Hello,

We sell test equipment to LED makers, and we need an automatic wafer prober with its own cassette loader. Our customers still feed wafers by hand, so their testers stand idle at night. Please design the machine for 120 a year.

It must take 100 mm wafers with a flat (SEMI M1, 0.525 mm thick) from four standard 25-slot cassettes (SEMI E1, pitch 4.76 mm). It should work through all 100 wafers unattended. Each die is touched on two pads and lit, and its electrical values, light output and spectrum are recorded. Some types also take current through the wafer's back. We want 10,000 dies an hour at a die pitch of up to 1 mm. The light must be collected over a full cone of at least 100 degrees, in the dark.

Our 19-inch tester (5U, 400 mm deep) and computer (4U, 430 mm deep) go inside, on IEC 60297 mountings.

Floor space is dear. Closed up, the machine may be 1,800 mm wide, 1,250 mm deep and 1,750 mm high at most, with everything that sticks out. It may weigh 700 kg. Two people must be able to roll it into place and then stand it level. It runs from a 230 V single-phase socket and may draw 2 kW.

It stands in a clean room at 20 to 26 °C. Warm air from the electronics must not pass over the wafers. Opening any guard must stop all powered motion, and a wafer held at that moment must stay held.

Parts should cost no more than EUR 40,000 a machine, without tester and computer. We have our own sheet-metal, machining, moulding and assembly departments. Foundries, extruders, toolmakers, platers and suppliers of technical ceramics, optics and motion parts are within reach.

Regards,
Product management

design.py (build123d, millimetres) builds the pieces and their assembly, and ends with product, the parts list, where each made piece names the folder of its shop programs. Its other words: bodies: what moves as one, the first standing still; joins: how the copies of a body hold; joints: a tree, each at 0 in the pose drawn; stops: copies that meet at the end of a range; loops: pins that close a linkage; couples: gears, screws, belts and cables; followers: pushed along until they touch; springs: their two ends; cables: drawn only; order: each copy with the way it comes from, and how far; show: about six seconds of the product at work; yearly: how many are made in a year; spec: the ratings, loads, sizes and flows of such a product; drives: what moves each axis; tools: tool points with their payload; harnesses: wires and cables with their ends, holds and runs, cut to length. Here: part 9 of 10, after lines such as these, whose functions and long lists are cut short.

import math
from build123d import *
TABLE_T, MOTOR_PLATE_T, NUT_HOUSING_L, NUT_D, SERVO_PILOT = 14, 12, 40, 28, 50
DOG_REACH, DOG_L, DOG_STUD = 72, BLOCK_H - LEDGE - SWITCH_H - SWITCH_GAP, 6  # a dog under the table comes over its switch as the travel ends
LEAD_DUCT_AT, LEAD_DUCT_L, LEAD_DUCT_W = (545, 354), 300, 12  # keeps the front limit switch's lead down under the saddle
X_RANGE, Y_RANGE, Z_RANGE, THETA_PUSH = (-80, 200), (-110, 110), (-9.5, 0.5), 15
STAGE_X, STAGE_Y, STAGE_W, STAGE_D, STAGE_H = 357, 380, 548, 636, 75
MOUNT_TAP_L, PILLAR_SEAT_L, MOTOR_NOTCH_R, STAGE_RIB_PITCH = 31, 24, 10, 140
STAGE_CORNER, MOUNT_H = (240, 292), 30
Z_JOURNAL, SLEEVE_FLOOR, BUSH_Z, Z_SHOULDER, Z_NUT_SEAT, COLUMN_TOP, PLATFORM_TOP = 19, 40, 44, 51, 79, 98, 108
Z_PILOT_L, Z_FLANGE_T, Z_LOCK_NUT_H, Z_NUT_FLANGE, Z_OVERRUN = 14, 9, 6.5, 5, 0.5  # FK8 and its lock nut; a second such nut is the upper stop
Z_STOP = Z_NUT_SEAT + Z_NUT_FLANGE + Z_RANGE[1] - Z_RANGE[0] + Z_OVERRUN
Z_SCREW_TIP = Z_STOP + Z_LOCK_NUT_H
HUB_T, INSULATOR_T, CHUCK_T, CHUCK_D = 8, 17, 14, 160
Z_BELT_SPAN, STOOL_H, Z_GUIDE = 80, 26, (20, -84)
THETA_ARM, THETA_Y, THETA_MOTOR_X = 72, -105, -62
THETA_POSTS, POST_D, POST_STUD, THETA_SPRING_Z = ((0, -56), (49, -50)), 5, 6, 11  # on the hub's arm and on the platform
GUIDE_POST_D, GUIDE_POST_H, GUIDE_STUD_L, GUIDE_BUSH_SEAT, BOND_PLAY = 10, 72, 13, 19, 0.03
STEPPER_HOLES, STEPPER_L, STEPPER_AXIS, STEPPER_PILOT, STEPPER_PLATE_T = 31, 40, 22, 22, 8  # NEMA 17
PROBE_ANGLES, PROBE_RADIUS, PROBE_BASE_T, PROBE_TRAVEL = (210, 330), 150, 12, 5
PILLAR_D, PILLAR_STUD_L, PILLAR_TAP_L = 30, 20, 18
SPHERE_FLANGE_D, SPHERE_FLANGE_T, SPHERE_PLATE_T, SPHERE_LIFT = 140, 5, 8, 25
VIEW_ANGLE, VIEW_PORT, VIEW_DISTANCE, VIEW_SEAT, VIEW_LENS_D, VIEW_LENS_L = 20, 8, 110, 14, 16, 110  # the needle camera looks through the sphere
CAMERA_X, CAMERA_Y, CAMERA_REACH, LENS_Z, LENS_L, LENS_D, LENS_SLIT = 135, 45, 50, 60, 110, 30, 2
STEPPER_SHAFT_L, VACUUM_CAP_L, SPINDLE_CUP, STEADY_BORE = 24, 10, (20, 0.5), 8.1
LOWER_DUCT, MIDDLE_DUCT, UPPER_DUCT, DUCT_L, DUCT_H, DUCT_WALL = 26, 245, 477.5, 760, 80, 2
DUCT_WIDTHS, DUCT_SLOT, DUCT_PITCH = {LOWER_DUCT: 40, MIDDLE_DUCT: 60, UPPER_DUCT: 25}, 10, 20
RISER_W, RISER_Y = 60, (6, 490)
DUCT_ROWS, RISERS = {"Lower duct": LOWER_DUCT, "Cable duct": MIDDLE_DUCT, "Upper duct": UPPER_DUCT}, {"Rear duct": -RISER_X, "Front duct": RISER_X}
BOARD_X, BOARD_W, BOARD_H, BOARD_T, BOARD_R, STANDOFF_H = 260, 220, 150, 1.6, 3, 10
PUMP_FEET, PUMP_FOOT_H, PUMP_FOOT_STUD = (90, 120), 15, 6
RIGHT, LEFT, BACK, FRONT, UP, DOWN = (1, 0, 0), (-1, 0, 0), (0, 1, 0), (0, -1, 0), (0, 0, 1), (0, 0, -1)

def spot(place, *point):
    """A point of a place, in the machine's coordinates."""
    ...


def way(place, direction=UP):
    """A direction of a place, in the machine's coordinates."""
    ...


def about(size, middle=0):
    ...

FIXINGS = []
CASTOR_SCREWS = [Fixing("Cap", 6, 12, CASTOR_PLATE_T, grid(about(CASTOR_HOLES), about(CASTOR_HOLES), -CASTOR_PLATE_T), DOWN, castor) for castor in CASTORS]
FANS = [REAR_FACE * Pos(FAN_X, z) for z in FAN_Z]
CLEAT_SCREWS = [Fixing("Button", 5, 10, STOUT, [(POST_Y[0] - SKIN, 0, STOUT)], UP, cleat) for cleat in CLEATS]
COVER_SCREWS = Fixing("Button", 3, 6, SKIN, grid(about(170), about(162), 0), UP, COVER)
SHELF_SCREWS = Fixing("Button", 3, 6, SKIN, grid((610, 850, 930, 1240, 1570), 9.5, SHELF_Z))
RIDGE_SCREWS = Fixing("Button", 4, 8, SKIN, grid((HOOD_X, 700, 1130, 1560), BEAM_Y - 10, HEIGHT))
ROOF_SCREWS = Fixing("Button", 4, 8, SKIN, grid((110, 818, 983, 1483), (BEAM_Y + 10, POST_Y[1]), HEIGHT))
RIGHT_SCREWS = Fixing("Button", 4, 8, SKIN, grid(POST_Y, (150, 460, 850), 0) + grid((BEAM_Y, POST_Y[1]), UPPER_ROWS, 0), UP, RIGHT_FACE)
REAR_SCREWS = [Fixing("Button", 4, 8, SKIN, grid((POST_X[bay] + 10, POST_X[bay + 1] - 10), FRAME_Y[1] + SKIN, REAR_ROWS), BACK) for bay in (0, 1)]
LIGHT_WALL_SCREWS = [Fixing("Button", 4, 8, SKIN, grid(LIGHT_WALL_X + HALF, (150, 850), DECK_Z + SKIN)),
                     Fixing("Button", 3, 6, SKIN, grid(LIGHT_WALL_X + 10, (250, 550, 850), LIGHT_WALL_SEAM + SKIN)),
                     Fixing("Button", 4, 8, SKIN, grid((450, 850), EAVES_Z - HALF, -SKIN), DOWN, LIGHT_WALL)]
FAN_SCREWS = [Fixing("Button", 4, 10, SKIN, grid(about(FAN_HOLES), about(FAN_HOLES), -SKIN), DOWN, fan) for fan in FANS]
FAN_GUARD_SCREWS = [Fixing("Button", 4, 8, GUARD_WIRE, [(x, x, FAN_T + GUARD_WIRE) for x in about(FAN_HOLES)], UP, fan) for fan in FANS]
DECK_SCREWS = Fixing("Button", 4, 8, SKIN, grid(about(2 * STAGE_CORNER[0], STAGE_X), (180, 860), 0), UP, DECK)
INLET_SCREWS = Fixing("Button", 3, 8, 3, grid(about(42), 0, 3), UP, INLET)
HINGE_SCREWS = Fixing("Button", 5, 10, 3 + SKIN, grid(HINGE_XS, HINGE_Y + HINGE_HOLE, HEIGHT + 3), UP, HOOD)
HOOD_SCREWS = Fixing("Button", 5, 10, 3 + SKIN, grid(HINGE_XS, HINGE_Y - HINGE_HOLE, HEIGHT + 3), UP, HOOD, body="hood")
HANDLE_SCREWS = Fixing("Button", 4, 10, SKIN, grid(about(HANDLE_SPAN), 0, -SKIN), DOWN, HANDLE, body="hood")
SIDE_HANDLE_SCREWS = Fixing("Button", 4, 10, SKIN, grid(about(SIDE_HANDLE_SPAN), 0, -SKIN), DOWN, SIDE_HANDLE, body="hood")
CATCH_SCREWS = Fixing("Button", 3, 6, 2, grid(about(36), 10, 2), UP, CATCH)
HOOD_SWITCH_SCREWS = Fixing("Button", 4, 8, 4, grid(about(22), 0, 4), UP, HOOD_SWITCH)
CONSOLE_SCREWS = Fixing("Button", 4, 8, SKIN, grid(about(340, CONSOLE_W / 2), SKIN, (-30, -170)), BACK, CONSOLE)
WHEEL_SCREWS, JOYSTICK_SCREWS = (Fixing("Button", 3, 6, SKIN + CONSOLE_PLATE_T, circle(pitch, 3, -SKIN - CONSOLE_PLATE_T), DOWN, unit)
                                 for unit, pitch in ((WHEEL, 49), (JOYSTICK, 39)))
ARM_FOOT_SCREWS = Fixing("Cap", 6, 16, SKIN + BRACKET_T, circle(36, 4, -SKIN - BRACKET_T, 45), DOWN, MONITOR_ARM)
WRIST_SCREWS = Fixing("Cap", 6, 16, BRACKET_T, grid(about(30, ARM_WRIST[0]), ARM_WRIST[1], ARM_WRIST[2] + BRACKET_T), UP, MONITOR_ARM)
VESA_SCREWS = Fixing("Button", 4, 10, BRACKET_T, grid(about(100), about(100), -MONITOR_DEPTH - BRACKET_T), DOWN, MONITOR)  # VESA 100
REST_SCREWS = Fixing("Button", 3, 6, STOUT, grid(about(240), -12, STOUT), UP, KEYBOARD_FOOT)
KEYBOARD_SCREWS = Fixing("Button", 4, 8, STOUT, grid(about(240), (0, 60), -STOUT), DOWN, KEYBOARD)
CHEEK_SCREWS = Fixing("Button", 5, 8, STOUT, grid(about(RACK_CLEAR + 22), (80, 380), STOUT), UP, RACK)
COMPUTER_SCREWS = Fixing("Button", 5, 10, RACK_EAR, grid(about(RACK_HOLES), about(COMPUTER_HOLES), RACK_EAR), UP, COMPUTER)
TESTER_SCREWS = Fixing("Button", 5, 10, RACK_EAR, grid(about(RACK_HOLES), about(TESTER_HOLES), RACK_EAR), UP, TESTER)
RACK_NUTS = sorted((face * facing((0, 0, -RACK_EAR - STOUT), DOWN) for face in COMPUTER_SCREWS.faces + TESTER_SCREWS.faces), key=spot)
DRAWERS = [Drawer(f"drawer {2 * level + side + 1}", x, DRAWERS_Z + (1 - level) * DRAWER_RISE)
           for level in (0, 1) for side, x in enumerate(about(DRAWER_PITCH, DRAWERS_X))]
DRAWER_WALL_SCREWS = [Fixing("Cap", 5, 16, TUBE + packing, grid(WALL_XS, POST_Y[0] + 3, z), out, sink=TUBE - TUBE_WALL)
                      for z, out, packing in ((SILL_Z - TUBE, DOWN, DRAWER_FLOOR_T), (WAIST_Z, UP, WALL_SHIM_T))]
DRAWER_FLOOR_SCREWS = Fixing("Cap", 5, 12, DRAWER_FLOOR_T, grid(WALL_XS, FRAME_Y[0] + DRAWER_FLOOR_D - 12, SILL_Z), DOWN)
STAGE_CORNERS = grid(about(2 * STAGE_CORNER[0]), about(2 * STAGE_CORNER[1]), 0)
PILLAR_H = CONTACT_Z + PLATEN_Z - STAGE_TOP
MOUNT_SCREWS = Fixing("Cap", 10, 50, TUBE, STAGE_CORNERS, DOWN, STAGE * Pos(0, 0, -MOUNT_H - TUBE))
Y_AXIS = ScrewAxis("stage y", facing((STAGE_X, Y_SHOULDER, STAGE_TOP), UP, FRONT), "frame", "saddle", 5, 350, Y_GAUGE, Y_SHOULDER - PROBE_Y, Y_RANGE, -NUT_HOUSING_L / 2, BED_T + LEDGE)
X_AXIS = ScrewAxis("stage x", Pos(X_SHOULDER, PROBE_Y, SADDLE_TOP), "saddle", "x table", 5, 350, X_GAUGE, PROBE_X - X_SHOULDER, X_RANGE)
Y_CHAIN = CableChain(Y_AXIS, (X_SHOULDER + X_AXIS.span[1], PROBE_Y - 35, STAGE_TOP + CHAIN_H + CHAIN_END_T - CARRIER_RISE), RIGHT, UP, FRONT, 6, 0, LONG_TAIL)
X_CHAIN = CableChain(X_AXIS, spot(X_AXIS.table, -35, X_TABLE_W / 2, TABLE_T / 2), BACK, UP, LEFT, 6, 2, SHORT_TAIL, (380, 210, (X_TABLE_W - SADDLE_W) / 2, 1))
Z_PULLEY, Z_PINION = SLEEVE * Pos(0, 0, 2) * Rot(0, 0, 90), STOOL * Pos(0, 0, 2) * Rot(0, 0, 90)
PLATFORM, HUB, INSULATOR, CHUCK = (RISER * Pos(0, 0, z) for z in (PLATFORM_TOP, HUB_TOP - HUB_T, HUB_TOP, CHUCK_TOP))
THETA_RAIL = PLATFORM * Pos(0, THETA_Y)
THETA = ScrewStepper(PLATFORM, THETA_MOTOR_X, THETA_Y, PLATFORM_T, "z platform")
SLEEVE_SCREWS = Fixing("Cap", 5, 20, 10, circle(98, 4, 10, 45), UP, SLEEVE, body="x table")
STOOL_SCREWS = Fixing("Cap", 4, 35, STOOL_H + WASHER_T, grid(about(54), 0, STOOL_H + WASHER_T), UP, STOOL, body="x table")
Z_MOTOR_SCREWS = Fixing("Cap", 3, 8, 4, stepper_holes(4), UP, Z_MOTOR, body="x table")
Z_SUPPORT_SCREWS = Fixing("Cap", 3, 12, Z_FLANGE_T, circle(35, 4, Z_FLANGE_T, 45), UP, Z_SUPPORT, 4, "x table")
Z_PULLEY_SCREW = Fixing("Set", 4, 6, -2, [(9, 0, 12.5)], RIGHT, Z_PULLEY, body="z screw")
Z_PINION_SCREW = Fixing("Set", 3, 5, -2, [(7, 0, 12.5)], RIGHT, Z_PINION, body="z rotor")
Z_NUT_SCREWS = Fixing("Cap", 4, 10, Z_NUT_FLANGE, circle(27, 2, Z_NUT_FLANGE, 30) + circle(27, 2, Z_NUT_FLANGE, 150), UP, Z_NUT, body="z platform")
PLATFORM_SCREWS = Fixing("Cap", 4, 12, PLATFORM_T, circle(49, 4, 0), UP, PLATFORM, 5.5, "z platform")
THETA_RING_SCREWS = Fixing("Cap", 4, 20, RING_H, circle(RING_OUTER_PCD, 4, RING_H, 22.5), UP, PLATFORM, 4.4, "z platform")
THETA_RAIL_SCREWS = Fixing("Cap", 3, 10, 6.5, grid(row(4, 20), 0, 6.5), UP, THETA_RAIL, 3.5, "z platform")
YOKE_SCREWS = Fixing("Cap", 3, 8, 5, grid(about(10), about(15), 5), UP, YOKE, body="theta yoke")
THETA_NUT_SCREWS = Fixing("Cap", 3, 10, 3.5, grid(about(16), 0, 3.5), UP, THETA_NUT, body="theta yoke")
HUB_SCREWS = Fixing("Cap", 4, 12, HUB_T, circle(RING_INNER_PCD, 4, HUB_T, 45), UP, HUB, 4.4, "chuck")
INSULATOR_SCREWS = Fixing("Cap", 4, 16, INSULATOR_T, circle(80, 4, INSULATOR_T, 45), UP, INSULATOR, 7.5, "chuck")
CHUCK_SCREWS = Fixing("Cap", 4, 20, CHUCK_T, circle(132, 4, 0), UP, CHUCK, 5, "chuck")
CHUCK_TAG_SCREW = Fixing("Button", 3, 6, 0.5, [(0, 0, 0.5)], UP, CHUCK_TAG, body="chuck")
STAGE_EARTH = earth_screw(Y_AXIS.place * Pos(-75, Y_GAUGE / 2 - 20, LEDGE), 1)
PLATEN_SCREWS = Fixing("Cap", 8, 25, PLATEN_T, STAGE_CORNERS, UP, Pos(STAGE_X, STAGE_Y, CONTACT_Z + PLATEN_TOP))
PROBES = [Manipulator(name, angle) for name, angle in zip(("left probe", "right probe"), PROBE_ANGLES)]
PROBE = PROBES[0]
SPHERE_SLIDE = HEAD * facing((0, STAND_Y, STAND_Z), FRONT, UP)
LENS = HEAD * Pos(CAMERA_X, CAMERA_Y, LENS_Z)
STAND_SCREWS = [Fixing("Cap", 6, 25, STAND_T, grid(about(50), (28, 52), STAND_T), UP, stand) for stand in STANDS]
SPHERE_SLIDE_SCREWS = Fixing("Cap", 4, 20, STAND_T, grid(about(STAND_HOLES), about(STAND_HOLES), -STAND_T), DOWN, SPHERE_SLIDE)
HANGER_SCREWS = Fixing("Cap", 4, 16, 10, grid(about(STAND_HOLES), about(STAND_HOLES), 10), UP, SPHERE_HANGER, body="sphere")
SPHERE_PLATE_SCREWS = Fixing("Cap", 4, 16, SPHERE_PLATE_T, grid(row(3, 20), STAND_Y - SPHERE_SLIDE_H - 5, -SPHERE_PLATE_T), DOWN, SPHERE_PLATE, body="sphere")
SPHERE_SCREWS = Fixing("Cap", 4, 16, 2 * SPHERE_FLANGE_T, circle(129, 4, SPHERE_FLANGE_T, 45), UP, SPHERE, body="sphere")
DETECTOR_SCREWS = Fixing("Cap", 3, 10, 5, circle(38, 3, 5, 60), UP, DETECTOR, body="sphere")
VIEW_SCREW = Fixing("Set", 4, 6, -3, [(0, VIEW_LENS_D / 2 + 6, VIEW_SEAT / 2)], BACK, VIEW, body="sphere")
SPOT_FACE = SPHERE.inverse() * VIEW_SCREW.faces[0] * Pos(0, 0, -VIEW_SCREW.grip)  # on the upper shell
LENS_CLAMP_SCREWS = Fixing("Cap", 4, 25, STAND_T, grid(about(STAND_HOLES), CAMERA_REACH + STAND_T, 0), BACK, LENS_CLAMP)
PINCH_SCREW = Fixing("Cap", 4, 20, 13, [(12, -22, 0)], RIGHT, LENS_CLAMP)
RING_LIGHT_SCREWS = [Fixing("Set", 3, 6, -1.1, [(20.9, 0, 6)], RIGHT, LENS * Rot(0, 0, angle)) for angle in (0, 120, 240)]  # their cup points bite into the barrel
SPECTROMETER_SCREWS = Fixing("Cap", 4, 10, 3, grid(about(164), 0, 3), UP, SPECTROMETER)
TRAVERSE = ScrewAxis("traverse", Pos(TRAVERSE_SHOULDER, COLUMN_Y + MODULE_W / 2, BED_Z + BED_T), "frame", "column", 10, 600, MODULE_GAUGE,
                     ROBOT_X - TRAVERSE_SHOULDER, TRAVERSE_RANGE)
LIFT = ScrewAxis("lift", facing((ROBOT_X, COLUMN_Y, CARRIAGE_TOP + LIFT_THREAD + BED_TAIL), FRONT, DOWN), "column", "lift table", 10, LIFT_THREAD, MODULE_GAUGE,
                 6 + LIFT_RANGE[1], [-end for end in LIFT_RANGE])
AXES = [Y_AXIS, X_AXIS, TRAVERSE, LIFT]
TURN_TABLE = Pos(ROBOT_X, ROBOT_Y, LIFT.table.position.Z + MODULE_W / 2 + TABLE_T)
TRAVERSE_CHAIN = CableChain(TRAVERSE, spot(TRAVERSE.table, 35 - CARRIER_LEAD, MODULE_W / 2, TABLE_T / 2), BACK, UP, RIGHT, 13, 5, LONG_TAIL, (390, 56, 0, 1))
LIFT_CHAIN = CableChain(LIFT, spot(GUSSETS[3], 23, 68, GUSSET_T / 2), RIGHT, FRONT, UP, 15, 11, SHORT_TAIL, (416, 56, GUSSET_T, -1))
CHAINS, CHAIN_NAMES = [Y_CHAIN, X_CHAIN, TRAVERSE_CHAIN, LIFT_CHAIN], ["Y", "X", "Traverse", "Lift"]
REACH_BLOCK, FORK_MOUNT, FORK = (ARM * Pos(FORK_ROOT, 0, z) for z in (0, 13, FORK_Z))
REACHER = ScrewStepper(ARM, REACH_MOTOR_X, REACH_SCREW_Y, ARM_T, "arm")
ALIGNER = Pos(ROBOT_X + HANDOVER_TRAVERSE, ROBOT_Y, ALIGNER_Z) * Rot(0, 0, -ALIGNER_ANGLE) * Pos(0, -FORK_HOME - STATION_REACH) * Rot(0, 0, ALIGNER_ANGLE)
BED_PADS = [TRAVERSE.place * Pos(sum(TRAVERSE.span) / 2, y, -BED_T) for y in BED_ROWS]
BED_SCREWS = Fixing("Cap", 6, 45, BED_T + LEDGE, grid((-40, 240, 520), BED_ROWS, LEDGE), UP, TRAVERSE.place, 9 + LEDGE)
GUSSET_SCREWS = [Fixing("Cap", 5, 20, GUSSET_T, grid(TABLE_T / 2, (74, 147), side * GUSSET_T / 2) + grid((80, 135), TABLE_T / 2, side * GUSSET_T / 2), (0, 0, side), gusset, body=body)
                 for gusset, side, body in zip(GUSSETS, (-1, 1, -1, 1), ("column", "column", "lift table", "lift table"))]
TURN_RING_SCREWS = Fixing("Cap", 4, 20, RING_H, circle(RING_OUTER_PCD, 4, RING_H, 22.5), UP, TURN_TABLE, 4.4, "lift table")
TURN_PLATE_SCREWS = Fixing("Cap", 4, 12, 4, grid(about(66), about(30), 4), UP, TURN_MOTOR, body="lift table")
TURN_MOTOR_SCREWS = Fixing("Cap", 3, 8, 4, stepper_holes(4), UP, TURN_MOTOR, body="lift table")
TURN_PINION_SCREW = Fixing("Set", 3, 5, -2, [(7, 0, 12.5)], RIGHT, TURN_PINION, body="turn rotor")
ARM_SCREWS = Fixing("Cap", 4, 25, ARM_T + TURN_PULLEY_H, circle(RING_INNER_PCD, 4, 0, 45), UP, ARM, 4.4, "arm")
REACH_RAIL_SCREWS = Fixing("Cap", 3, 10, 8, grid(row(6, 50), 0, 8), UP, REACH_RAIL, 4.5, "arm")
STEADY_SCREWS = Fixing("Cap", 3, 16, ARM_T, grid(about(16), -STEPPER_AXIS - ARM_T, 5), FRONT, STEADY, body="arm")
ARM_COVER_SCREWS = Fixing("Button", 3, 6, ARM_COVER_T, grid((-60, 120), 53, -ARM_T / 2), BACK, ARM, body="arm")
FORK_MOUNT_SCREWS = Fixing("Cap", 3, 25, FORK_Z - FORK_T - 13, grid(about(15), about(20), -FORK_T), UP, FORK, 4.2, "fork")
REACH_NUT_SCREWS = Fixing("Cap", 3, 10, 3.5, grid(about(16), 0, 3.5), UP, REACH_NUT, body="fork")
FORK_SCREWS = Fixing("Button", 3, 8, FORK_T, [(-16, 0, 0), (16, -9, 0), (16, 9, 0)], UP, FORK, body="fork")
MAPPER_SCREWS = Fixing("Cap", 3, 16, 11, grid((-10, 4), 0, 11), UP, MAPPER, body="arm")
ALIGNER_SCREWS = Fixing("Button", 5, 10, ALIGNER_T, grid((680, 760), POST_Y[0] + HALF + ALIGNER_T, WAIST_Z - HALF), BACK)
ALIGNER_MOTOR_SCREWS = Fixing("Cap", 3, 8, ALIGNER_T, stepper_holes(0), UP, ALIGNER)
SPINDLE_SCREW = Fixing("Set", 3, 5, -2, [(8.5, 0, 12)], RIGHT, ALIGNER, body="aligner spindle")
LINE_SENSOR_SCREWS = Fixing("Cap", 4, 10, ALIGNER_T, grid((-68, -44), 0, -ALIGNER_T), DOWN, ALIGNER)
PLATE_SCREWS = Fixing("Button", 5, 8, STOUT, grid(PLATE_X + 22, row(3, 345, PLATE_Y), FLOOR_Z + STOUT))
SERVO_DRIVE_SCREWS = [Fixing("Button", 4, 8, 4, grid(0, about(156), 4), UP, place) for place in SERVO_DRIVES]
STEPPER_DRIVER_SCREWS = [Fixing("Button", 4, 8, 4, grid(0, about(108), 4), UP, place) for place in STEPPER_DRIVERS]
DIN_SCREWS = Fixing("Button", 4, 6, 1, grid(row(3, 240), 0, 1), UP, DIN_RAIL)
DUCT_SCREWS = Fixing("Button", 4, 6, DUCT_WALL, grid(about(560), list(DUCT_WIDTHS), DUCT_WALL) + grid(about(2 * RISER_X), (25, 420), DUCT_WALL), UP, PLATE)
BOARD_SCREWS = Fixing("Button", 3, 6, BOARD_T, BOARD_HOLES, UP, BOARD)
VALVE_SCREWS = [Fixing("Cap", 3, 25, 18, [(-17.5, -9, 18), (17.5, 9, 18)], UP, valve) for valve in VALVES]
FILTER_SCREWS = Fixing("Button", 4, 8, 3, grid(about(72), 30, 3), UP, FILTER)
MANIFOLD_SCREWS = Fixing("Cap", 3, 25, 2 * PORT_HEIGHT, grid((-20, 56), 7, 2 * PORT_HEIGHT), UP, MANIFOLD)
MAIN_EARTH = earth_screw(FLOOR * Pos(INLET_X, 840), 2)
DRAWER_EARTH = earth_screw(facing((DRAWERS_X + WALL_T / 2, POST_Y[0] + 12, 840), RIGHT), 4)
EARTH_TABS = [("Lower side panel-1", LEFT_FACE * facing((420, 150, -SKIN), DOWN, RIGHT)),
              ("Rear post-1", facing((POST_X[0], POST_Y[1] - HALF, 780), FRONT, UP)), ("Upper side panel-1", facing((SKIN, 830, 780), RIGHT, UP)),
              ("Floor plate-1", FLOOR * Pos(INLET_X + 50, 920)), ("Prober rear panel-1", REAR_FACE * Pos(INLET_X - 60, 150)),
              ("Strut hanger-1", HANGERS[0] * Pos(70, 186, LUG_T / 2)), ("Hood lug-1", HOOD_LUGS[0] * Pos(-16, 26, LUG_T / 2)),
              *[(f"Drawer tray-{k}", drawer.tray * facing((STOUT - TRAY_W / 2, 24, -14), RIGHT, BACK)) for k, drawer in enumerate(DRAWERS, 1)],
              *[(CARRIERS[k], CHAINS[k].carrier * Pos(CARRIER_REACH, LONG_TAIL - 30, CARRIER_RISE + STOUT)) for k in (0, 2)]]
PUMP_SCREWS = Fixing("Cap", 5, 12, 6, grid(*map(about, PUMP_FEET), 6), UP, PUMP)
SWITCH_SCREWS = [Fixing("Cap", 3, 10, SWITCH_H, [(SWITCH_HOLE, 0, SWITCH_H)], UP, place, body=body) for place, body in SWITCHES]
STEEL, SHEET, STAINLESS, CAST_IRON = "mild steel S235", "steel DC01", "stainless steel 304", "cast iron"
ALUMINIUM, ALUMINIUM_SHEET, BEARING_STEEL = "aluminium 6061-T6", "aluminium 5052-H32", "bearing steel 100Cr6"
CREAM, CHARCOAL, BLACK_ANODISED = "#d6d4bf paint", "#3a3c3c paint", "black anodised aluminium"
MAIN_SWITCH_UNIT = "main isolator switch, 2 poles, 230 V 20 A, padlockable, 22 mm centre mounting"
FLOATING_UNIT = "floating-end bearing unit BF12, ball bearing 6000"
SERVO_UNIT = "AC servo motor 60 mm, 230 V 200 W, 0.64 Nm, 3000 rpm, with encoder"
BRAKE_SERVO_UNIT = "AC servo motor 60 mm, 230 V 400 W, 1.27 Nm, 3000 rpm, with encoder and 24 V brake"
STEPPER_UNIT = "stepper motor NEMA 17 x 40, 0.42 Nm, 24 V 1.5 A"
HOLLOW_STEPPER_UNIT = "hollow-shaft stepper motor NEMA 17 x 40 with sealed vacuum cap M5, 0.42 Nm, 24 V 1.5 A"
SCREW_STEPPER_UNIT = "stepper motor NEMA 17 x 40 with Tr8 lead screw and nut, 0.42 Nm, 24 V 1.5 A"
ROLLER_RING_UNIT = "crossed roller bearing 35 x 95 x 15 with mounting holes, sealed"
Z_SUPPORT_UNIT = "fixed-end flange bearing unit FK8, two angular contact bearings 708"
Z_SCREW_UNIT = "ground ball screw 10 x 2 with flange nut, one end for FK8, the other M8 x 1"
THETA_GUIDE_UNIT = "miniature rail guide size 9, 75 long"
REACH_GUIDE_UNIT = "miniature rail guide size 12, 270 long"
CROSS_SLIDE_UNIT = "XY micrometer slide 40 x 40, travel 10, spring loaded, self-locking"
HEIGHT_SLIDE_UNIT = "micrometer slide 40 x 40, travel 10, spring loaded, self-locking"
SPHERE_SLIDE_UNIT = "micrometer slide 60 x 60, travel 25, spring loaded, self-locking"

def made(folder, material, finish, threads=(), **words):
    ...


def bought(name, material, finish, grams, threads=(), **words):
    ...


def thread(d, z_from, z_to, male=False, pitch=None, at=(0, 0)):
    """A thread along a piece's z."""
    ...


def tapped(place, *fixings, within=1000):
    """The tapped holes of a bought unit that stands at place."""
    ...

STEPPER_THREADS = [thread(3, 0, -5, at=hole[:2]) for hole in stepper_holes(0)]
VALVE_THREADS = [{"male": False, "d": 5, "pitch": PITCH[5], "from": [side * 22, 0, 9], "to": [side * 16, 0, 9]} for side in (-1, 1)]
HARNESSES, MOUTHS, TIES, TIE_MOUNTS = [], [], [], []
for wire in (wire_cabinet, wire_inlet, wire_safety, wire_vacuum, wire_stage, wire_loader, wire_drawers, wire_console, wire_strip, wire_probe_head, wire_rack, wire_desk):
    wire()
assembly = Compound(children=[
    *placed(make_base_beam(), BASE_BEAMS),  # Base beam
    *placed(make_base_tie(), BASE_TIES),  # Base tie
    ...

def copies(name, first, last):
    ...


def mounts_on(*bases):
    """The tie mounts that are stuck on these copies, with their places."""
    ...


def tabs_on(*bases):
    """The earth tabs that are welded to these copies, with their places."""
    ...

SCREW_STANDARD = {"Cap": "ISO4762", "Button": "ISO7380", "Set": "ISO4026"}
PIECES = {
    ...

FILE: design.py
    "Floating support ring": bought(FLOATING_UNIT, "steel", "steel", 9),
    "Circlip": bought("retaining ring DIN 471, 10 x 1", "spring steel", "blackened steel", 0.4, flexible=True),
    "Short bumper": bought("urethane stop ring 28 x 20.5 x 4, self-adhesive", "rubber", "#c98a2b rubber", 2),
    "Flange bumper": bought("urethane stop ring 28 x 20.5 x 9, self-adhesive", "rubber", "#c98a2b rubber", 3),
    "Head bumper": bought("urethane stop ring 28 x 20.5 x 18, self-adhesive", "rubber", "#c98a2b rubber", 6),
    "Long bumper": bought("urethane stop ring 28 x 20.5 x 50, self-adhesive", "rubber", "#c98a2b rubber", 17),
    "Proximity switch": bought("inductive proximity switch 18 x 7 x 6, top sensing, range 2.5, 24 V", "PBT-GF30", "#d9731c plastic", 2),
    "Home switch": bought("inductive proximity switch 18 x 7 x 6, front sensing, range 2.5, 24 V", "PBT-GF30", "#d9731c plastic", 2),
    "Limit dog": bought(f"steel hexagon pillar 6 x {DOG_L} with M3 stud", "steel", "zinc steel", 5, [thread(3, 0, -DOG_STUD, True)]),
    "Coupling": bought("bellows coupling 40 x 44 with clamp hubs, bores 14 and 10, 8 Nm", "aluminium", "aluminium", 94),
    "Motor plate": made("motor_plate", ALUMINIUM, "aluminium"),
    "Servo case": bought(SERVO_UNIT, "aluminium", "black paint", 815),
    "Lift servo case": bought(BRAKE_SERVO_UNIT, "aluminium", "black paint", 1475),
    "Servo shaft": bought(SERVO_UNIT, "steel", "steel", 85),
    "Lift servo shaft": bought(BRAKE_SERVO_UNIT, "steel", "steel", 85),
    **{f"{name} chain": bought(f"drag chain 18 x 30 inside, R 48, {chain.links + 6} links with a fixed-end bracket", "PA6-GF30", "black plastic", 8 * (chain.links + 7))
       for name, chain in zip(CHAIN_NAMES, CHAINS)},
    "Chain bracket": bought("moving-end bracket for a drag chain 18 x 30, M4 inserts", "PA6-GF30", "black plastic", 12, tapped(Y_CHAIN.end, Y_CHAIN.end_screws)),
    "Chain carrier": made("chain_carrier", SHEET, "zinc steel"),
    "Short chain carrier": made("short_chain_carrier", SHEET, "zinc steel"),
    "X chain tray": made("x_chain_tray", SHEET, "zinc steel"),
    "Traverse chain tray": made("traverse_chain_tray", SHEET, "zinc steel"),
    "Lift chain tray": made("lift_chain_tray", SHEET, "zinc steel"),
    "Stepper case": bought(STEPPER_UNIT, "steel", "black paint", 272, STEPPER_THREADS),
    "Stepper shaft": bought(STEPPER_UNIT, "steel", "steel", 8),
    "Hollow stepper case": bought(HOLLOW_STEPPER_UNIT, "steel", "black paint", 280, STEPPER_THREADS + [thread(5, -STEPPER_L - VACUUM_CAP_L, -STEPPER_L - 4)]),
    "Hollow stepper shaft": bought(HOLLOW_STEPPER_UNIT, "steel", "steel", 20),
    "Screw stepper case": bought(SCREW_STEPPER_UNIT, "steel", "black paint", 280, STEPPER_THREADS),
    "Theta screw": bought(SCREW_STEPPER_UNIT, STAINLESS, "steel", 45),
    "Reach screw": bought(SCREW_STEPPER_UNIT, STAINLESS, "steel", 115),
    "Lead nut": bought(SCREW_STEPPER_UNIT, "brass", "brass", 12),
    "Stepper plate": made("stepper_plate", ALUMINIUM, "aluminium"),
    "Pinion": bought("GT2 pulley 20 teeth, bore 5", "aluminium", "aluminium", 6, tapped(Z_PINION, Z_PINION_SCREW)),
    "Roller ring outer": bought(ROLLER_RING_UNIT, "steel", "steel", 371),
    "Roller ring inner": bought(ROLLER_RING_UNIT, "steel", "steel", 249, tapped(PLATFORM, HUB_SCREWS)),
    "Rubber mount": bought("rubber mount type B 50 x 30, M10, NR 55 Shore A", "rubber", "black rubber", 140, [thread(10, 0, 12), thread(10, MOUNT_H, MOUNT_H + 28, True)]),
    "Stage base": made("stage_base", CAST_IRON, "dark grey paint", [thread(10, *zs, at=corner[:2]) for corner in STAGE_CORNERS for zs in ((0, MOUNT_TAP_L), (STAGE_H, STAGE_H - PILLAR_SEAT_L))]),
    "Saddle": made("saddle", ALUMINIUM, BLACK_ANODISED),
    "X table": made("x_table", ALUMINIUM, BLACK_ANODISED, [thread(8, TABLE_T, 0, at=Z_GUIDE)]),
    "Z guide post": made("z_guide_post", BEARING_STEEL, "steel", [thread(8, 0, -GUIDE_STUD_L, True)]),
    "Z guide bush": bought("linear ball bush 10 x 19 x 29, sealed", "steel", "steel", 30),
    "Z sleeve": made("z_sleeve", ALUMINIUM, BLACK_ANODISED),
    "Z bush": bought("stroke ball bush 60 x 72 x 50", "steel", "steel", 420),
    "Z support": bought(Z_SUPPORT_UNIT, "steel", "blackened steel", 115),
    "Z support rings": bought(Z_SUPPORT_UNIT, "steel", "steel", 20),

    "Z lock nut": bought("bearing lock nut M8 x 1, 14 x 6.5", "steel", "blackened steel", 7, [thread(8, 0, Z_LOCK_NUT_H, False, 1)]),
    "Z screw": bought(Z_SCREW_UNIT, "steel", "steel", 46, [thread(8, Z_JOURNAL, Z_JOURNAL + 9, True, 1), thread(8, Z_SCREW_TIP, Z_STOP, True, 1)]),
    "Z nut": bought(Z_SCREW_UNIT, "steel", "steel", 62),
    "Z pulley": bought("GT2 pulley 40 teeth, bore 6", "aluminium", "aluminium", 18, tapped(Z_PULLEY, Z_PULLEY_SCREW)),
    "Z belt": bought("GT2 timing belt 220 x 6", "rubber", "black rubber", 2),
    "Motor stool": made("motor_stool", ALUMINIUM, "aluminium"),
    "Stool washer": {"bought": "ISO7089 M4"},
    "Z column": made("z_column", BEARING_STEEL, "steel"),
    "Z platform": made("z_platform", ALUMINIUM, BLACK_ANODISED),
    "Theta rail": bought(THETA_GUIDE_UNIT, STAINLESS, "steel", 28),
    "Theta block": bought(THETA_GUIDE_UNIT, STAINLESS, "steel", 16, tapped(THETA_RAIL, YOKE_SCREWS)),
    "Theta yoke": made("theta_yoke", ALUMINIUM, BLACK_ANODISED),
    "Theta hub": made("theta_hub", ALUMINIUM, BLACK_ANODISED, [thread(4, 1, HUB_T, at=(0, -THETA_ARM))]),
    "Theta pin": bought("hardened locating pin 6 x 7 with M4 stud", "steel", "steel", 2, [thread(4, 0, 6, True)]),
    "Hub post": bought("post for a tension spring 5 x 7 with M3 stud", STAINLESS, "steel", 1.4, [thread(3, 0, -POST_STUD, True)]),
    "Platform post": bought("post for a tension spring 5 x 13 with M3 stud", STAINLESS, "steel", 2.3, [thread(3, 0, -POST_STUD, True)]),
    "Theta spring": made("theta_spring", "spring steel", "steel"),
    "Chuck insulator": made("chuck_insulator", "PEEK", "#b9a98c plastic"),
    "Chuck": made("chuck", ALUMINIUM, "gold"),
    "Chuck tag": bought("solder tag M3, tinned brass", "brass", "steel", 0.3),
    "Pin spider": made("pin_spider", "PEEK", "#b9a98c plastic"),
    "Spider spring": made("spider_spring", STAINLESS, "steel"),
    "Lift pin": made("lift_pin", "ceramic Al2O3", "#efeadb plastic"),
    "Pillar": made("pillar", "steel C45", "blackened steel", [thread(10, 0, -PILLAR_STUD_L, True), thread(8, PILLAR_H, PILLAR_H - PILLAR_TAP_L)]),
    "Probe plate": made("probe_plate", ALUMINIUM, BLACK_ANODISED),
    "Probe base": made("probe_base", ALUMINIUM, BLACK_ANODISED),
    "Cross slide base": bought(CROSS_SLIDE_UNIT, "aluminium", "black paint", 75, tapped(PROBE.stage, PROBE.stage_screws)),
    "Cross slide middle": bought(CROSS_SLIDE_UNIT, "aluminium", "black paint", 110),
    "Cross slide top": bought(CROSS_SLIDE_UNIT, "aluminium", "black paint", 35, tapped(PROBE.cross, PROBE.bracket_screws)),
    "Probe bracket": made("probe_bracket", ALUMINIUM, BLACK_ANODISED),
    "Height slide base": bought(HEIGHT_SLIDE_UNIT, "aluminium", "black paint", 75, tapped(PROBE.slide, PROBE.slide_screws)),
    "Height slide table": bought(HEIGHT_SLIDE_UNIT, "aluminium", "black paint", 35, tapped(PROBE.slide, PROBE.arm_screws)),
    "Probe arm": made("probe_arm", ALUMINIUM, BLACK_ANODISED),
    "Sensor block": made("sensor_block", "PEEK", "#b9a98c plastic"),
    "Sensor leaf": made("sensor_leaf", "phosphor bronze", "gold", flexible=True),
    "Sensor contact": made("sensor_contact", "brass C260", "gold"),
    "Needle clamp": made("needle_clamp", "brass C360", "brass"),
    "Needle": {"bought": "bent tungsten probe needle 0.5, tip radius 0.012", "material": "tungsten", "finish": "steel"},
    "Optics stand": made("optics_stand", ALUMINIUM, BLACK_ANODISED),
    "Sphere slide base": bought(SPHERE_SLIDE_UNIT, "aluminium", "black paint", 190, tapped(SPHERE_SLIDE, SPHERE_SLIDE_SCREWS)),
    "Sphere slide table": bought(SPHERE_SLIDE_UNIT, "aluminium", "black paint", 100, tapped(SPHERE_SLIDE, HANGER_SCREWS)),
    "Sphere hanger": made("sphere_hanger", ALUMINIUM, BLACK_ANODISED),
    "Sphere plate": made("sphere_plate", ALUMINIUM, BLACK_ANODISED),
    "Lower sphere shell": made("lower_sphere_shell", ALUMINIUM, BLACK_ANODISED),
    "Upper sphere shell": made("upper_sphere_shell", ALUMINIUM, BLACK_ANODISED),
    "Lower sphere liner": made("lower_sphere_liner", "PTFE", "white plastic"),
    "Upper sphere liner": made("upper_sphere_liner", "PTFE", "white plastic"),
    "Sphere baffle": made("sphere_baffle", "PTFE", "white plastic"),
    "Detector": bought("photodiode head with diffuser and SMA 905 fibre port", "aluminium", "aluminium", 70),
    "Spectrometer": bought("CCD spectrometer 360 to 830 nm, USB 5 V 2 W", "aluminium", "#3c4a63 paint", 800),
    "Lens clamp": made("lens_clamp", ALUMINIUM, BLACK_ANODISED),
    "Lens": bought("telecentric lens 1x, barrel 30, working distance 65, C-mount", "aluminium", "black paint", 130, [thread(25.4, LENS_L, LENS_L + 4, True, 0.794)]),
    "Needle lens": bought("telecentric lens 2x, barrel 16, working distance 110, coaxial lamp, C-mount", "aluminium", "black paint", 70,
                          [thread(25.4, VIEW_LENS_L, VIEW_LENS_L + 4, True, 0.794)]),
    "Camera": bought("alignment camera 29 x 29, C-mount, USB 5 V 3 W", "aluminium", "#3c4a63 paint", 80, [thread(25.4, 0, 6, False, 0.794)]),
    "Ring light": bought("LED ring light 44, bore 30, 24 V 2 W", "aluminium", "black paint", 25, tapped(LENS, *RING_LIGHT_SCREWS)),
    "Traverse bed": made("traverse_bed", ALUMINIUM, "aluminium"),
    "Carriage plate": made("carriage_plate", ALUMINIUM, "aluminium"),
    "Lift column": made("lift_column", ALUMINIUM, "aluminium"),
    "Lift plate": made("lift_plate", ALUMINIUM, "aluminium"),
    "Gusset": made("gusset", ALUMINIUM, "aluminium"),
    "Dowel": bought("slotted spring pin ISO 8752 5 x 18, heavy duty", "spring steel", "blackened steel", 1.7),
    "Turn table": made("turn_table", ALUMINIUM, "aluminium"),
    "Turn motor plate": made("turn_motor_plate", ALUMINIUM, "aluminium"),
    "Turn pulley": made("turn_pulley", ALUMINIUM, "aluminium"),
    "Turn belt": bought("GT2 timing belt 400 x 6", "rubber", "black rubber", 3),
    "Arm plate": made("arm_plate", ALUMINIUM, "aluminium"),
    "Turn flag": bought("slotted spring pin ISO 8752 6 x 30, heavy duty", "spring steel", "blackened steel", 4),
    "Reach rail": bought(REACH_GUIDE_UNIT, STAINLESS, "steel", 175),
    "Reach block": bought(REACH_GUIDE_UNIT, STAINLESS, "steel", 34, tapped(REACH_BLOCK, FORK_MOUNT_SCREWS)),
    "Screw steady": made("screw_steady", "acetal (POM)", "white plastic"),
    "Arm cover": made("arm_cover", STAINLESS, "steel"),
    "Mapping sensor": bought("reflective wafer mapping sensor, range 150, 24 V 1 W", "PBT-GF30", "black plastic", 15),
    "Fork mount": made("fork_mount", ALUMINIUM, "aluminium"),
    "Fork": made("fork", "ceramic Al2O3", "#efeadb plastic"),
    "Fork foil": made("fork_foil", STAINLESS, "steel"),
    "O ring": {"bought": "ORING 4x1", "material": "rubber FKM"},
    "Aligner bracket": made("aligner_bracket", STEEL, "zinc steel"),
    "Aligner spindle": made("aligner_spindle", ALUMINIUM, BLACK_ANODISED),
    "Line sensor": bought("through-beam line sensor, 10 mm field, 24 V 2 W", "aluminium", "black paint", 90, tapped(ALIGNER, LINE_SENSOR_SCREWS)),
    "Electrics plate": made("electrics_plate", "galvanised steel DX51D", "zinc steel"),
    "Servo drive": bought("servo drive 230 V 400 W with safe torque off", "ABS", "#2e3033 plastic", 1000),
    "Stepper driver": bought("microstepping driver 24 V 2 A", "aluminium", "black paint", 200),
    "DIN rail": bought("top-hat rail 35 x 7.5, IEC 60715, 518 long", "steel", "zinc steel", 175),
    "Breaker": bought("lockable two-pole circuit breaker C10, 230 V, DIN rail clip", "PA6", "light grey plastic", 230),
    "Branch fuse": bought("fuse holder with neutral, link 10 x 38 aM 1 A, 230 V, DIN rail clip", "PA6", "light grey plastic", 80),
    "Contactor": bought("contactor 9 A with mirror contact, coil 24 V, DIN rail clip", "PA6", "light grey plastic", 280),
    "Safety relay": bought("safety relay 24 V with three two-channel inputs, monitored reset and feedback loop, DIN rail clip", "PA6", "#f0b80a plastic", 190),
    "Power supply": bought("power supply 230 V to 24 V 5 A, DIN rail clip", "aluminium", "aluminium", 600),
    "Terminal strip": bought("strip of 27 four-wire terminals 2.5 mm2 with jumper bars, DIN rail clip", "PA6", "grey plastic", 330),
    **{name: bought(f"wiring duct {DUCT_WIDTHS[y]} x {DUCT_H}, {DUCT_L} long", "PVC", "grey plastic", 180 + 2 * DUCT_WIDTHS[y]) for name, y in DUCT_ROWS.items()},
    **{name: bought(f"wiring duct {RISER_W} x {DUCT_H}, 484 long, notched for the {name.split()[0].lower()}", "PVC", "grey plastic", 180) for name in RISERS},
    **{f"{name} lid": bought(f"duct lid {width}, 756 long", "PVC", "grey plastic", 2 * width) for name, width in zip(("Lower", "Middle", "Upper"), DUCT_WIDTHS.values())},
    "Upright lid": bought(f"duct lid {RISER_W}, 480 long", "PVC", "grey plastic", 70),
    "Tie mount": bought("self-adhesive cable tie mount 20 x 20", "ABS", "black plastic", 1),
    "Lead duct": bought(f"self-adhesive cable duct {LEAD_DUCT_W} x {LEAD_DUCT_W}, {LEAD_DUCT_L} long", "PVC", "grey plastic", 17),
    "Cable bush": bought("slit rubber cable bush 28, bore 8.5", "rubber", "black rubber", 4),
    "Earth tab": bought("weld-on earthing tab 6.3 x 0.8", STEEL, "steel", 1),
    "Toothed washer": bought("toothed lock washer DIN 6797 A 5.3", "spring steel", "steel", 0.2),
    "Main switch": bought(MAIN_SWITCH_UNIT, "PA6", "#c0281e plastic", 60, [thread(22, 0, -16, True, 1)]),
    "Main switch contacts": bought(MAIN_SWITCH_UNIT, "PA6", "black plastic", 110, [thread(22, 0, -12, False, 1)]),
    "Standoff": bought("hexagon standoff M3 x 10, male-female", "brass", "brass", 2, [thread(3, 0, -5, True), thread(3, STANDOFF_H, STANDOFF_H - 6)]),
    "Interface board": made("interface_board", "FR4", "#1d6b3a plastic"),
    "Vacuum valve": bought("3/2 solenoid valve for vacuum, M5, 24 V 2 W", "aluminium", "aluminium", 110, VALVE_THREADS),
    "Hose fitting": bought("push-in fitting M5 for 4 mm tube", "brass", "steel", 4, [thread(5, 0, -4, True)]),
    "Vacuum filter": bought("vacuum filter 5 micron with bracket, push-in ports 6", "PC", "light grey plastic", 110),
    "Vacuum manifold": bought("push-in manifold, one port 6 and three ports 4", "PBT-GF30", "light grey plastic", 45),
    "Twin fitting": bought("push-in branch fitting M5 for two 4 mm tubes", "PBT-GF30", "light grey plastic", 7, [thread(5, 0, -4, True)]),
    "Vacuum pump": bought("diaphragm vacuum pump 230 V 60 W with thermal protector, 15 l/min, -85 kPa", "aluminium", "grey paint", 2500),
    "Pump mount": bought("rubber mount type B 15 x 15, M5, NR 45 Shore A", "rubber", "black rubber", 8,
                         [thread(5, 0, -PUMP_FOOT_STUD, True), thread(5, PUMP_FOOT_H, PUMP_FOOT_H - 7)]),
    "Fan": bought("fan 120 x 25, 24 V 4 W, M4 inserts", "PBT-GF30", "black plastic", 160, tapped(FANS[0], FAN_SCREWS[0], FAN_GUARD_SCREWS[0])),
    "Fan guard": bought("wire finger guard for a 120 mm fan", "steel", "chrome", 38),
    "Mains inlet": bought("appliance inlet IEC 60320 C20, 250 V 16 A", "PA6", "black plastic", 20),
    **{f"{kind} screw M{d}x{length}": {"bought": f"{SCREW_STANDARD[kind]} M{d}x{length}"} for kind, d, length in sorted({f.size for f in FIXINGS})},
}
MOVING = {
    "drawer 1": ["Flush pull-1", "Drawer front-1", "Drawer lamp-1", "Drawer lamp-2", "Drawer tray-1", "Cassette nest-1", "Runner slide-1",
        "Runner slide-2", "Guard key-1", "Cassette-1", "Wafer-3"],
    "drawer 2": ["Flush pull-2", "Drawer front-2", "Lamp plate-1", "Drawer lamp-3", "Drawer lamp-4", "Drawer tray-2", "Cassette nest-2",
        "Runner slide-3", "Runner slide-4", "Guard key-2", "Cassette-2", "Wafer-4"],
    "drawer 3": ["Flush pull-3", "Drawer front-3", "Lamp plate-2", "Drawer lamp-5", "Drawer lamp-6", "Drawer tray-3", "Cassette nest-3",
        "Runner slide-5", "Runner slide-6", "Guard key-3", "Cassette-3", "Wafer-5"],
    "drawer 4": ["Flush pull-4", "Drawer front-4", "Lamp plate-3", "Drawer lamp-7", "Drawer lamp-8", "Drawer tray-4", "Cassette nest-4",
        "Runner slide-7", "Runner slide-8", "Guard key-4", "Cassette-4", "Wafer-6"],
    "hood": ["Hood shell-1", "Left hood cheek-1", "Right hood cheek-1", "Hood lug-1", "Hood lug-2", "Hinge pad-1", "Hood handle-1",
        "Side handle-1", "Hinge moving leaf-1", "Hinge moving leaf-2", "Strut pin-3", "Strut pin-4", "Hood magnet-1"],
    "strut rods": ["Gas spring rod-1", "Gas spring rod-2"],
    "strut tubes": ["Gas spring tube-1", "Gas spring tube-2"],
    "hand wheel": ["Hand wheel dial-1"],
    "joystick": ["Joystick lever-1"],
    "wafer": ["Wafer-1"],
    "fork": ["Wafer-2", "Lead nut-2", "Reach block-1", "Fork mount-1", "Fork-1", "Fork foil-1", "O ring-1", "Hose fitting-2"],
    "saddle": ["Stage rail-3", "Stage rail-4", *copies("Guide block", 1, 4), "Stage nut-1", "Nut housing-1", "Fixed support-2", "Floating support-2",
        "Flange bumper-1", "Short bumper-1", "Proximity switch-3", "Proximity switch-4", "Motor plate-2", "Servo case-2", "Saddle-1",
        "Chain carrier-1", "Chain bracket-1", "X chain tray-1", "X chain-1", *copies("Limit dog", 1, 2)],
    "column": ["Lift rail-1", "Lift rail-2", *copies("Guide block", 9, 12), "Loader nut-1", "Nut housing-3", "Fixed support-4", "Floating support-4",
        "Short bumper-3", "Head bumper-3", "Proximity switch-7", "Proximity switch-8", "Motor plate-4", "Lift servo case-1", "Carriage plate-1",
        "Lift column-1", "Gusset-1", "Gusset-2", *copies("Dowel", 1, 4), "Chain carrier-2", "Chain bracket-3",
        "Lift chain tray-1", "Lift chain-1", *copies("Limit dog", 5, 6)],
    "x table": [*copies("Guide block", 5, 8), "Stage nut-2", "Nut housing-2", "Stepper case-1", "X table-1", "Z guide post-1", "Z sleeve-1",
        "Z bush-1", "Z support-1", "Z belt-1", "Motor stool-1", "Stool washer-1", "Stool washer-2", "Short chain carrier-1", "Chain bracket-2", *copies("Limit dog", 3, 4)],
    "lift table": [*copies("Guide block", 13, 16), "Loader nut-2", "Nut housing-4", "Proximity switch-9", "Stepper case-2", "Roller ring outer-2",
        "Lift plate-1", "Gusset-3", "Gusset-4", "Turn table-1", "Turn motor plate-1", "Turn belt-1", *copies("Dowel", 5, 8), "Short chain carrier-2",
        "Chain bracket-4", *copies("Limit dog", 7, 8)],
    "stage y screw": ["Stage screw-1", "Fixed support rings-1", "Screw lock nut-1", "Floating support ring-1", "Circlip-1", "Coupling-1",
        "Servo shaft-1"],
    "stage x screw": ["Stage screw-2", "Fixed support rings-2", "Screw lock nut-2", "Floating support ring-2", "Circlip-2", "Coupling-2",
        "Servo shaft-2"],
    "traverse screw": ["Traverse screw-1", "Fixed support rings-3", "Screw lock nut-3", "Floating support ring-3", "Circlip-3", "Coupling-3",
        "Servo shaft-3"],
    "lift screw": ["Lift screw-1", "Fixed support rings-4", "Screw lock nut-4", "Floating support ring-4", "Circlip-4", "Coupling-4",
        "Lift servo shaft-1"],
    "z platform": ["Home switch-1", "Home switch-2", "Screw stepper case-1", "Stepper plate-1", "Roller ring outer-1", "Z guide bush-1",
        "Z nut-1", "Z column-1", "Z platform-1", "Theta rail-1", "Platform post-1", "Theta spring-1"],
    "arm": ["Home switch-3", "Screw stepper case-2", "Stepper plate-2", "Roller ring inner-2", "Turn pulley-1", "Arm plate-1", "Turn flag-1",
        "Reach rail-1", "Screw steady-1", "Arm cover-1", "Mapping sensor-1", "Cable bush-1"],
    "z rotor": ["Stepper shaft-1", "Pinion-1"],
    "turn rotor": ["Stepper shaft-2", "Pinion-2"],
    "aligner spindle": ["Hollow stepper shaft-1", "Aligner spindle-1", "O ring-2"],
    "theta screw": ["Theta screw-1"],
    "reach screw": ["Reach screw-1"],
    "theta yoke": ["Lead nut-1", "Theta block-1", "Theta yoke-1"],
    "chuck": ["Roller ring inner-1", "Theta hub-1", "Theta pin-1", "Hub post-1", "Chuck insulator-1", "Chuck-1", "Chuck tag-1", "Spider spring-1", "Hose fitting-1"],
    "z screw": ["Z support rings-1", "Z lock nut-1", "Z lock nut-2", "Z screw-1", "Z pulley-1"],
    "pins": ["Pin spider-1", *copies("Lift pin", 1, 3)],
    "left probe x": ["Cross slide middle-1"],
    "right probe x": ["Cross slide middle-2"],
    "left probe y": ["Cross slide top-1", "Probe bracket-1", "Height slide base-1"],
    "right probe y": ["Cross slide top-2", "Probe bracket-2", "Height slide base-2"],
    "left probe z": ["Height slide table-1", "Probe arm-1", "Sensor block-1", "Sensor leaf-1", "Sensor contact-1", "Needle clamp-1", "Needle-1"],
    "right probe z": ["Height slide table-2", "Probe arm-2", "Sensor block-2", "Sensor leaf-2", "Sensor contact-2", "Needle clamp-2", "Needle-2"],
    "sphere": ["Sphere slide table-1", "Sphere hanger-1", "Sphere plate-1", "Lower sphere shell-1", "Upper sphere shell-1", "Lower sphere liner-1",
        "Upper sphere liner-1", "Sphere baffle-1", "Detector-1", "Needle lens-1", "Camera-2"],
}
BODIES = {"frame": ["Floor plate-1"],
          **{body: names + [name for f in FIXINGS if f.body == body for name in f.names] + [*mounts_on(*names), *tabs_on(*names)] for body, names in MOVING.items()}}
AXIS_SCREWS = ["Stage screw-1", "Stage screw-2", "Traverse screw-1", "Lift screw-1"]
AXIS_NUTS = ["Stage nut-1", "Stage nut-2", "Loader nut-1", "Loader nut-2"]
AXIS_MOTORS = [[f"Servo case-{k}", f"Servo shaft-{k}"] for k in (1, 2, 3)] + [["Lift servo case-1", "Lift servo shaft-1"]]
AXIS_BUMPERS = [("Head bumper-1", "Long bumper-1"), ("Flange bumper-1", "Short bumper-1"), ("Head bumper-2", "Short bumper-2"), ("Head bumper-3", "Short bumper-3")]
BUTTON_CAPS = [f"{colour} button-{k}" for k in (1, 2) for colour in ("Green", "Amber", "Red")] + ["Red button-3"]
DUCT_LIDS = ["Lower lid-1", "Middle lid-1", "Upper lid-1", *copies("Upright lid", 1, 2)]


# ---------------------------------------------------------------- joins
def joined(how, base, *others):
    return [[other, base, how] for other in others]


JOINS = [
    # The frame is MIG welded; sheet is spot-welded where it laps, and TIG welded where it butts.
    *joined("weld", "Base beam-1", *copies("Base tie", 1, 4), "Base cap-1", "Base cap-2", *copies("Foot boss", 1, 6)[0::2], "Floor plate-1"),
    *joined("weld", "Base beam-2", *copies("Base tie", 1, 4), "Base cap-3", "Base cap-4", *copies("Foot boss", 1, 6)[1::2], "Floor plate-1"),
    *joined("weld", "Floor plate-1", *copies("Front post", 1, 3), *copies("Rear post", 1, 3), *copies("Lacing post", 1, 3), *copies("Bed pad", 1, 2), "Rack shroud-1"),
    *joined("weld", "Shroud lid-1", "Rack shroud-1", "Side rail-4"),
    *joined("weld", "Front post-1", "Prober rail-1", "Prober rail-2", "Side rail-1", "Side rail-2"),
    *joined("weld", "Front post-2", "Prober rail-1", "Prober rail-2", "Drawer sill-1", "Drawer rail-1"),
    *joined("weld", "Front post-3", "Drawer sill-1", "Drawer rail-1", "Side rail-3"),
    *joined("weld", "Rear post-1", *copies("Prober rail", 3, 5), "Side rail-1", "Side rail-2", "Roof rail-1"),
    *joined("weld", "Rear post-2", *copies("Prober rail", 3, 5), "Loader rail-1", "Loader rail-2"),
    *joined("weld", "Rear post-3", "Loader rail-1", "Loader rail-2", "Side rail-3", "Roof rail-3"),
    *joined("weld", "Prober rail-1", "Stage bearer-1", "Stage bearer-2", "Side rail-4"),
    *joined("weld", "Prober rail-3", "Stage bearer-1", "Stage bearer-2", "Side rail-4"),
    *[[f"Bearer sleeve-{k}", f"Stage bearer-{(k + 1) // 2}", "weld"] for k in (1, 2, 3, 4)],
    *joined("weld", "Prober rail-2", "Catch bracket-1"),
    *joined("weld", "Prober rail-5", "Roof rail-2"),
    *[[f"Earth tab-{k}", base, "weld"] for k, (base, _) in enumerate(EARTH_TABS, 1)],
    *joined("weld", "Side rail-1", "Lock keeper-1", "Lock keeper-2"),
    *joined("weld", "Side rail-2", "Lock keeper-3", "Lock keeper-4", "Upper post-1"),
    *joined("weld", "Side rail-3", "Upper post-2"),
    *joined("weld", "Roof beam-1", "Upper post-1", "Upper post-2", *copies("Roof rail", 1, 3), "Strut hanger-1", "Strut hanger-2"),
    *joined("weld", "Lower front panel-1", *copies("Panel cleat", 1, 6), "Switch well-1", "Rack reveal-1"),
    *joined("weld", "Upper front panel-1", *copies("Panel cleat", 7, 10), "Panel cleat-15", "Light lip-1"),
    *joined("weld", "Left wall-1", *copies("Panel cleat", 11, 14)),
    *joined("weld", "Prober rear panel-1", "Panel stiffener-1"),
    *joined("weld", "Loader rear panel-1", *copies("Panel stiffener", 2, 3)),
    *joined("weld", "Right panel-1", *copies("Panel stiffener", 4, 5)),
    *joined("weld", "Roof panel-1", *copies("Panel stiffener", 6, 8)),
    *joined("weld", "Lower side panel-1", "Panel pin-1", "Panel pin-2"),
    *joined("weld", "Upper side panel-1", "Panel pin-3", "Panel pin-4"),
    *joined("weld", "Hood shell-1", "Left hood cheek-1", "Right hood cheek-1", "Hood lug-1", "Hood lug-2", "Hinge pad-1"),
    *joined("weld", "Console shell-1", "Console end-1", "Console end-2", "Console back-1"),
    *joined("weld", "Left rack cheek-1", "Rack rail-1", "Rack rail-2"),
    *joined("weld", "Right rack cheek-1", "Rack rail-3", "Rack rail-4"),
    *joined("press", "Left rack cheek-1", *copies("Clinch nut", 1, 4)),
    *joined("press", "Right rack cheek-1", *copies("Clinch nut", 5, 8)),
    *[[f"Drawer tray-{k}", f"{part}-{k}", "weld"] for k in (1, 2, 3, 4) for part in ("Drawer front", "Guard key")],
    *[join for k in (1, 2, 3, 4) for join in joined("snap", f"Drawer front-{k}", f"Flush pull-{k}", *copies("Drawer lamp", 2 * k - 1, 2 * k))],
    *joined("snap", "Lower side panel-1", "Flush pull-5", "Flush pull-6"),
    *joined("snap", "Left wall-1", "Flush pull-7", "Flush pull-8"),
    *joined("snap", "Right panel-1", "Flush pull-9", "Flush pull-10"),
    *joined("snap", "Prober rear panel-1", "Flush pull-11", "Flush pull-12"),
    *joined("snap", "Loader rear panel-1", "Flush pull-13", "Flush pull-14"),
    *joined("snap", "Shelf panel-1", "Grommet-1"),
    *joined("snap", "Deck sheet-1", *copies("Deck grommet", 1, 3)),
    *joined("snap", "Electrics plate-1", *copies("Deck grommet", 4, 6)),
    *joined("snap", "Upper front panel-1", "Deck grommet-7"),
    *joined("snap", "Shroud lid-1", "Deck grommet-8"),
    *[[lid, name + "-1", "snap"] for lid, name in zip(DUCT_LIDS, [*DUCT_ROWS, *RISERS])],
    *[[f"Tie mount-{k}", base, "glue"] for k, (base, _) in enumerate(TIE_MOUNTS, 1)],
    *joined("glue", "Stage base-1", "Lead duct-1"),
    *joined("press", "Turn pulley-1", "Cable bush-1"),
    *joined("snap", "Switch well-1", "Vacuum switch-1", "Vacuum switch-2"),
    *[[f"Lamp plate-{k}", f"Drawer front-{k + 1}", "glue"] for k in (1, 2, 3)],
    *joined("glue", "Console plate-1", "Keypad-1"),
    *joined("glue", "Hood seal-1", "Shelf panel-1", "Left wall-1"),
    *joined("glue", "Deck sheet-1", "Front light stop-1", "Rear light stop-1"),
    *joined("glue", "Right panel-1", "Air filter-1"),
    *joined("glue", "Hood shell-1", "Hood magnet-1"),
    *[[f"Cassette-{k}", f"Cassette nest-{k}", "rests"] for k in (1, 2, 3, 4)],
    *[[f"Wafer-{k + 2}", f"Cassette-{k}", "rests"] for k in (1, 2, 3, 4)],
    *joined("glue", "Fork-1", "Fork foil-1"),
    *joined("rests", "Fork-1", "Wafer-2"),  # vacuum holds it too
    *[join for k in range(4) for join in joined("clamp", f"Coupling-{k + 1}", AXIS_SCREWS[k], AXIS_MOTORS[k][1])],
    *joined("clamp", "Lens clamp-1", "Lens-1"),
    *joined("clamp", "DIN rail-1", "Breaker-1", "Branch fuse-1", "Contactor-1", "Contactor-2", "Safety relay-1", "Power supply-1", "Power supply-2", "Terminal strip-1"),
    *joined("glue", "Z sleeve-1", "Z bush-1"),  # retaining compound, since a press would pinch the balls
    *joined("glue", "Z platform-1", "Z guide bush-1"),
    *[[bumper_copy, support, "glue"] for k, pair in enumerate(AXIS_BUMPERS, 1) for bumper_copy, support in zip(pair, (f"Fixed support-{k}", f"Floating support-{k}"))],
    *joined("press", "Arm plate-1", "Turn flag-1"),
    *[[f"Dowel-{k}", f"Gusset-{(k + 1) // 2}", "press"] for k in range(1, 9)],
    *joined("press", "Upper sphere shell-1", "Sphere baffle-1"),

    *joined("glue", "Pin spider-1", *copies("Lift pin", 1, 3)),
    *[[f"Floating support ring-{k + 1}", AXIS_SCREWS[k], "press"] for k in range(4)],
    *[[f"Needle clamp-{k}", f"Sensor leaf-{k}", "solder"] for k in (1, 2)],
]


# ---------------------------------------------------------------- joints and drives
def joint(name, kind, on, moves, place, axis, span=None, **words):
    return {"name": name, "type": kind, "on": on, "moves": moves, "at": spot(place), "axis": way(place, axis), **({"range": list(span)} if span else {}), **words}


def probe_joints(k, probe, other):
    """The needle is set with the chuck down, the sphere up and the other needle drawn back."""
    span, clear = about(2 * PROBE_TRAVEL), {"chuck z": -3, "sphere": SPHERE_LIFT, other.name + " x": PROBE_TRAVEL}
    x, y, z = (f"{probe.name} {axis}" for axis in "xyz")
    return [joint(x, "slide", "frame", x, probe.stage, RIGHT, span, after=clear, holds_by=[f"Cross slide base-{k}", f"Cross slide middle-{k}"]),
            joint(y, "slide", x, y, probe.stage, BACK, span, after=clear, holds_by=[f"Cross slide middle-{k}", f"Cross slide top-{k}"]),
            joint(z, "slide", y, z, probe.slide, RIGHT, span, after={**clear, "stage x": X_RANGE[1]}, holds_by=[f"Height slide base-{k}", f"Height slide table-{k}"])]
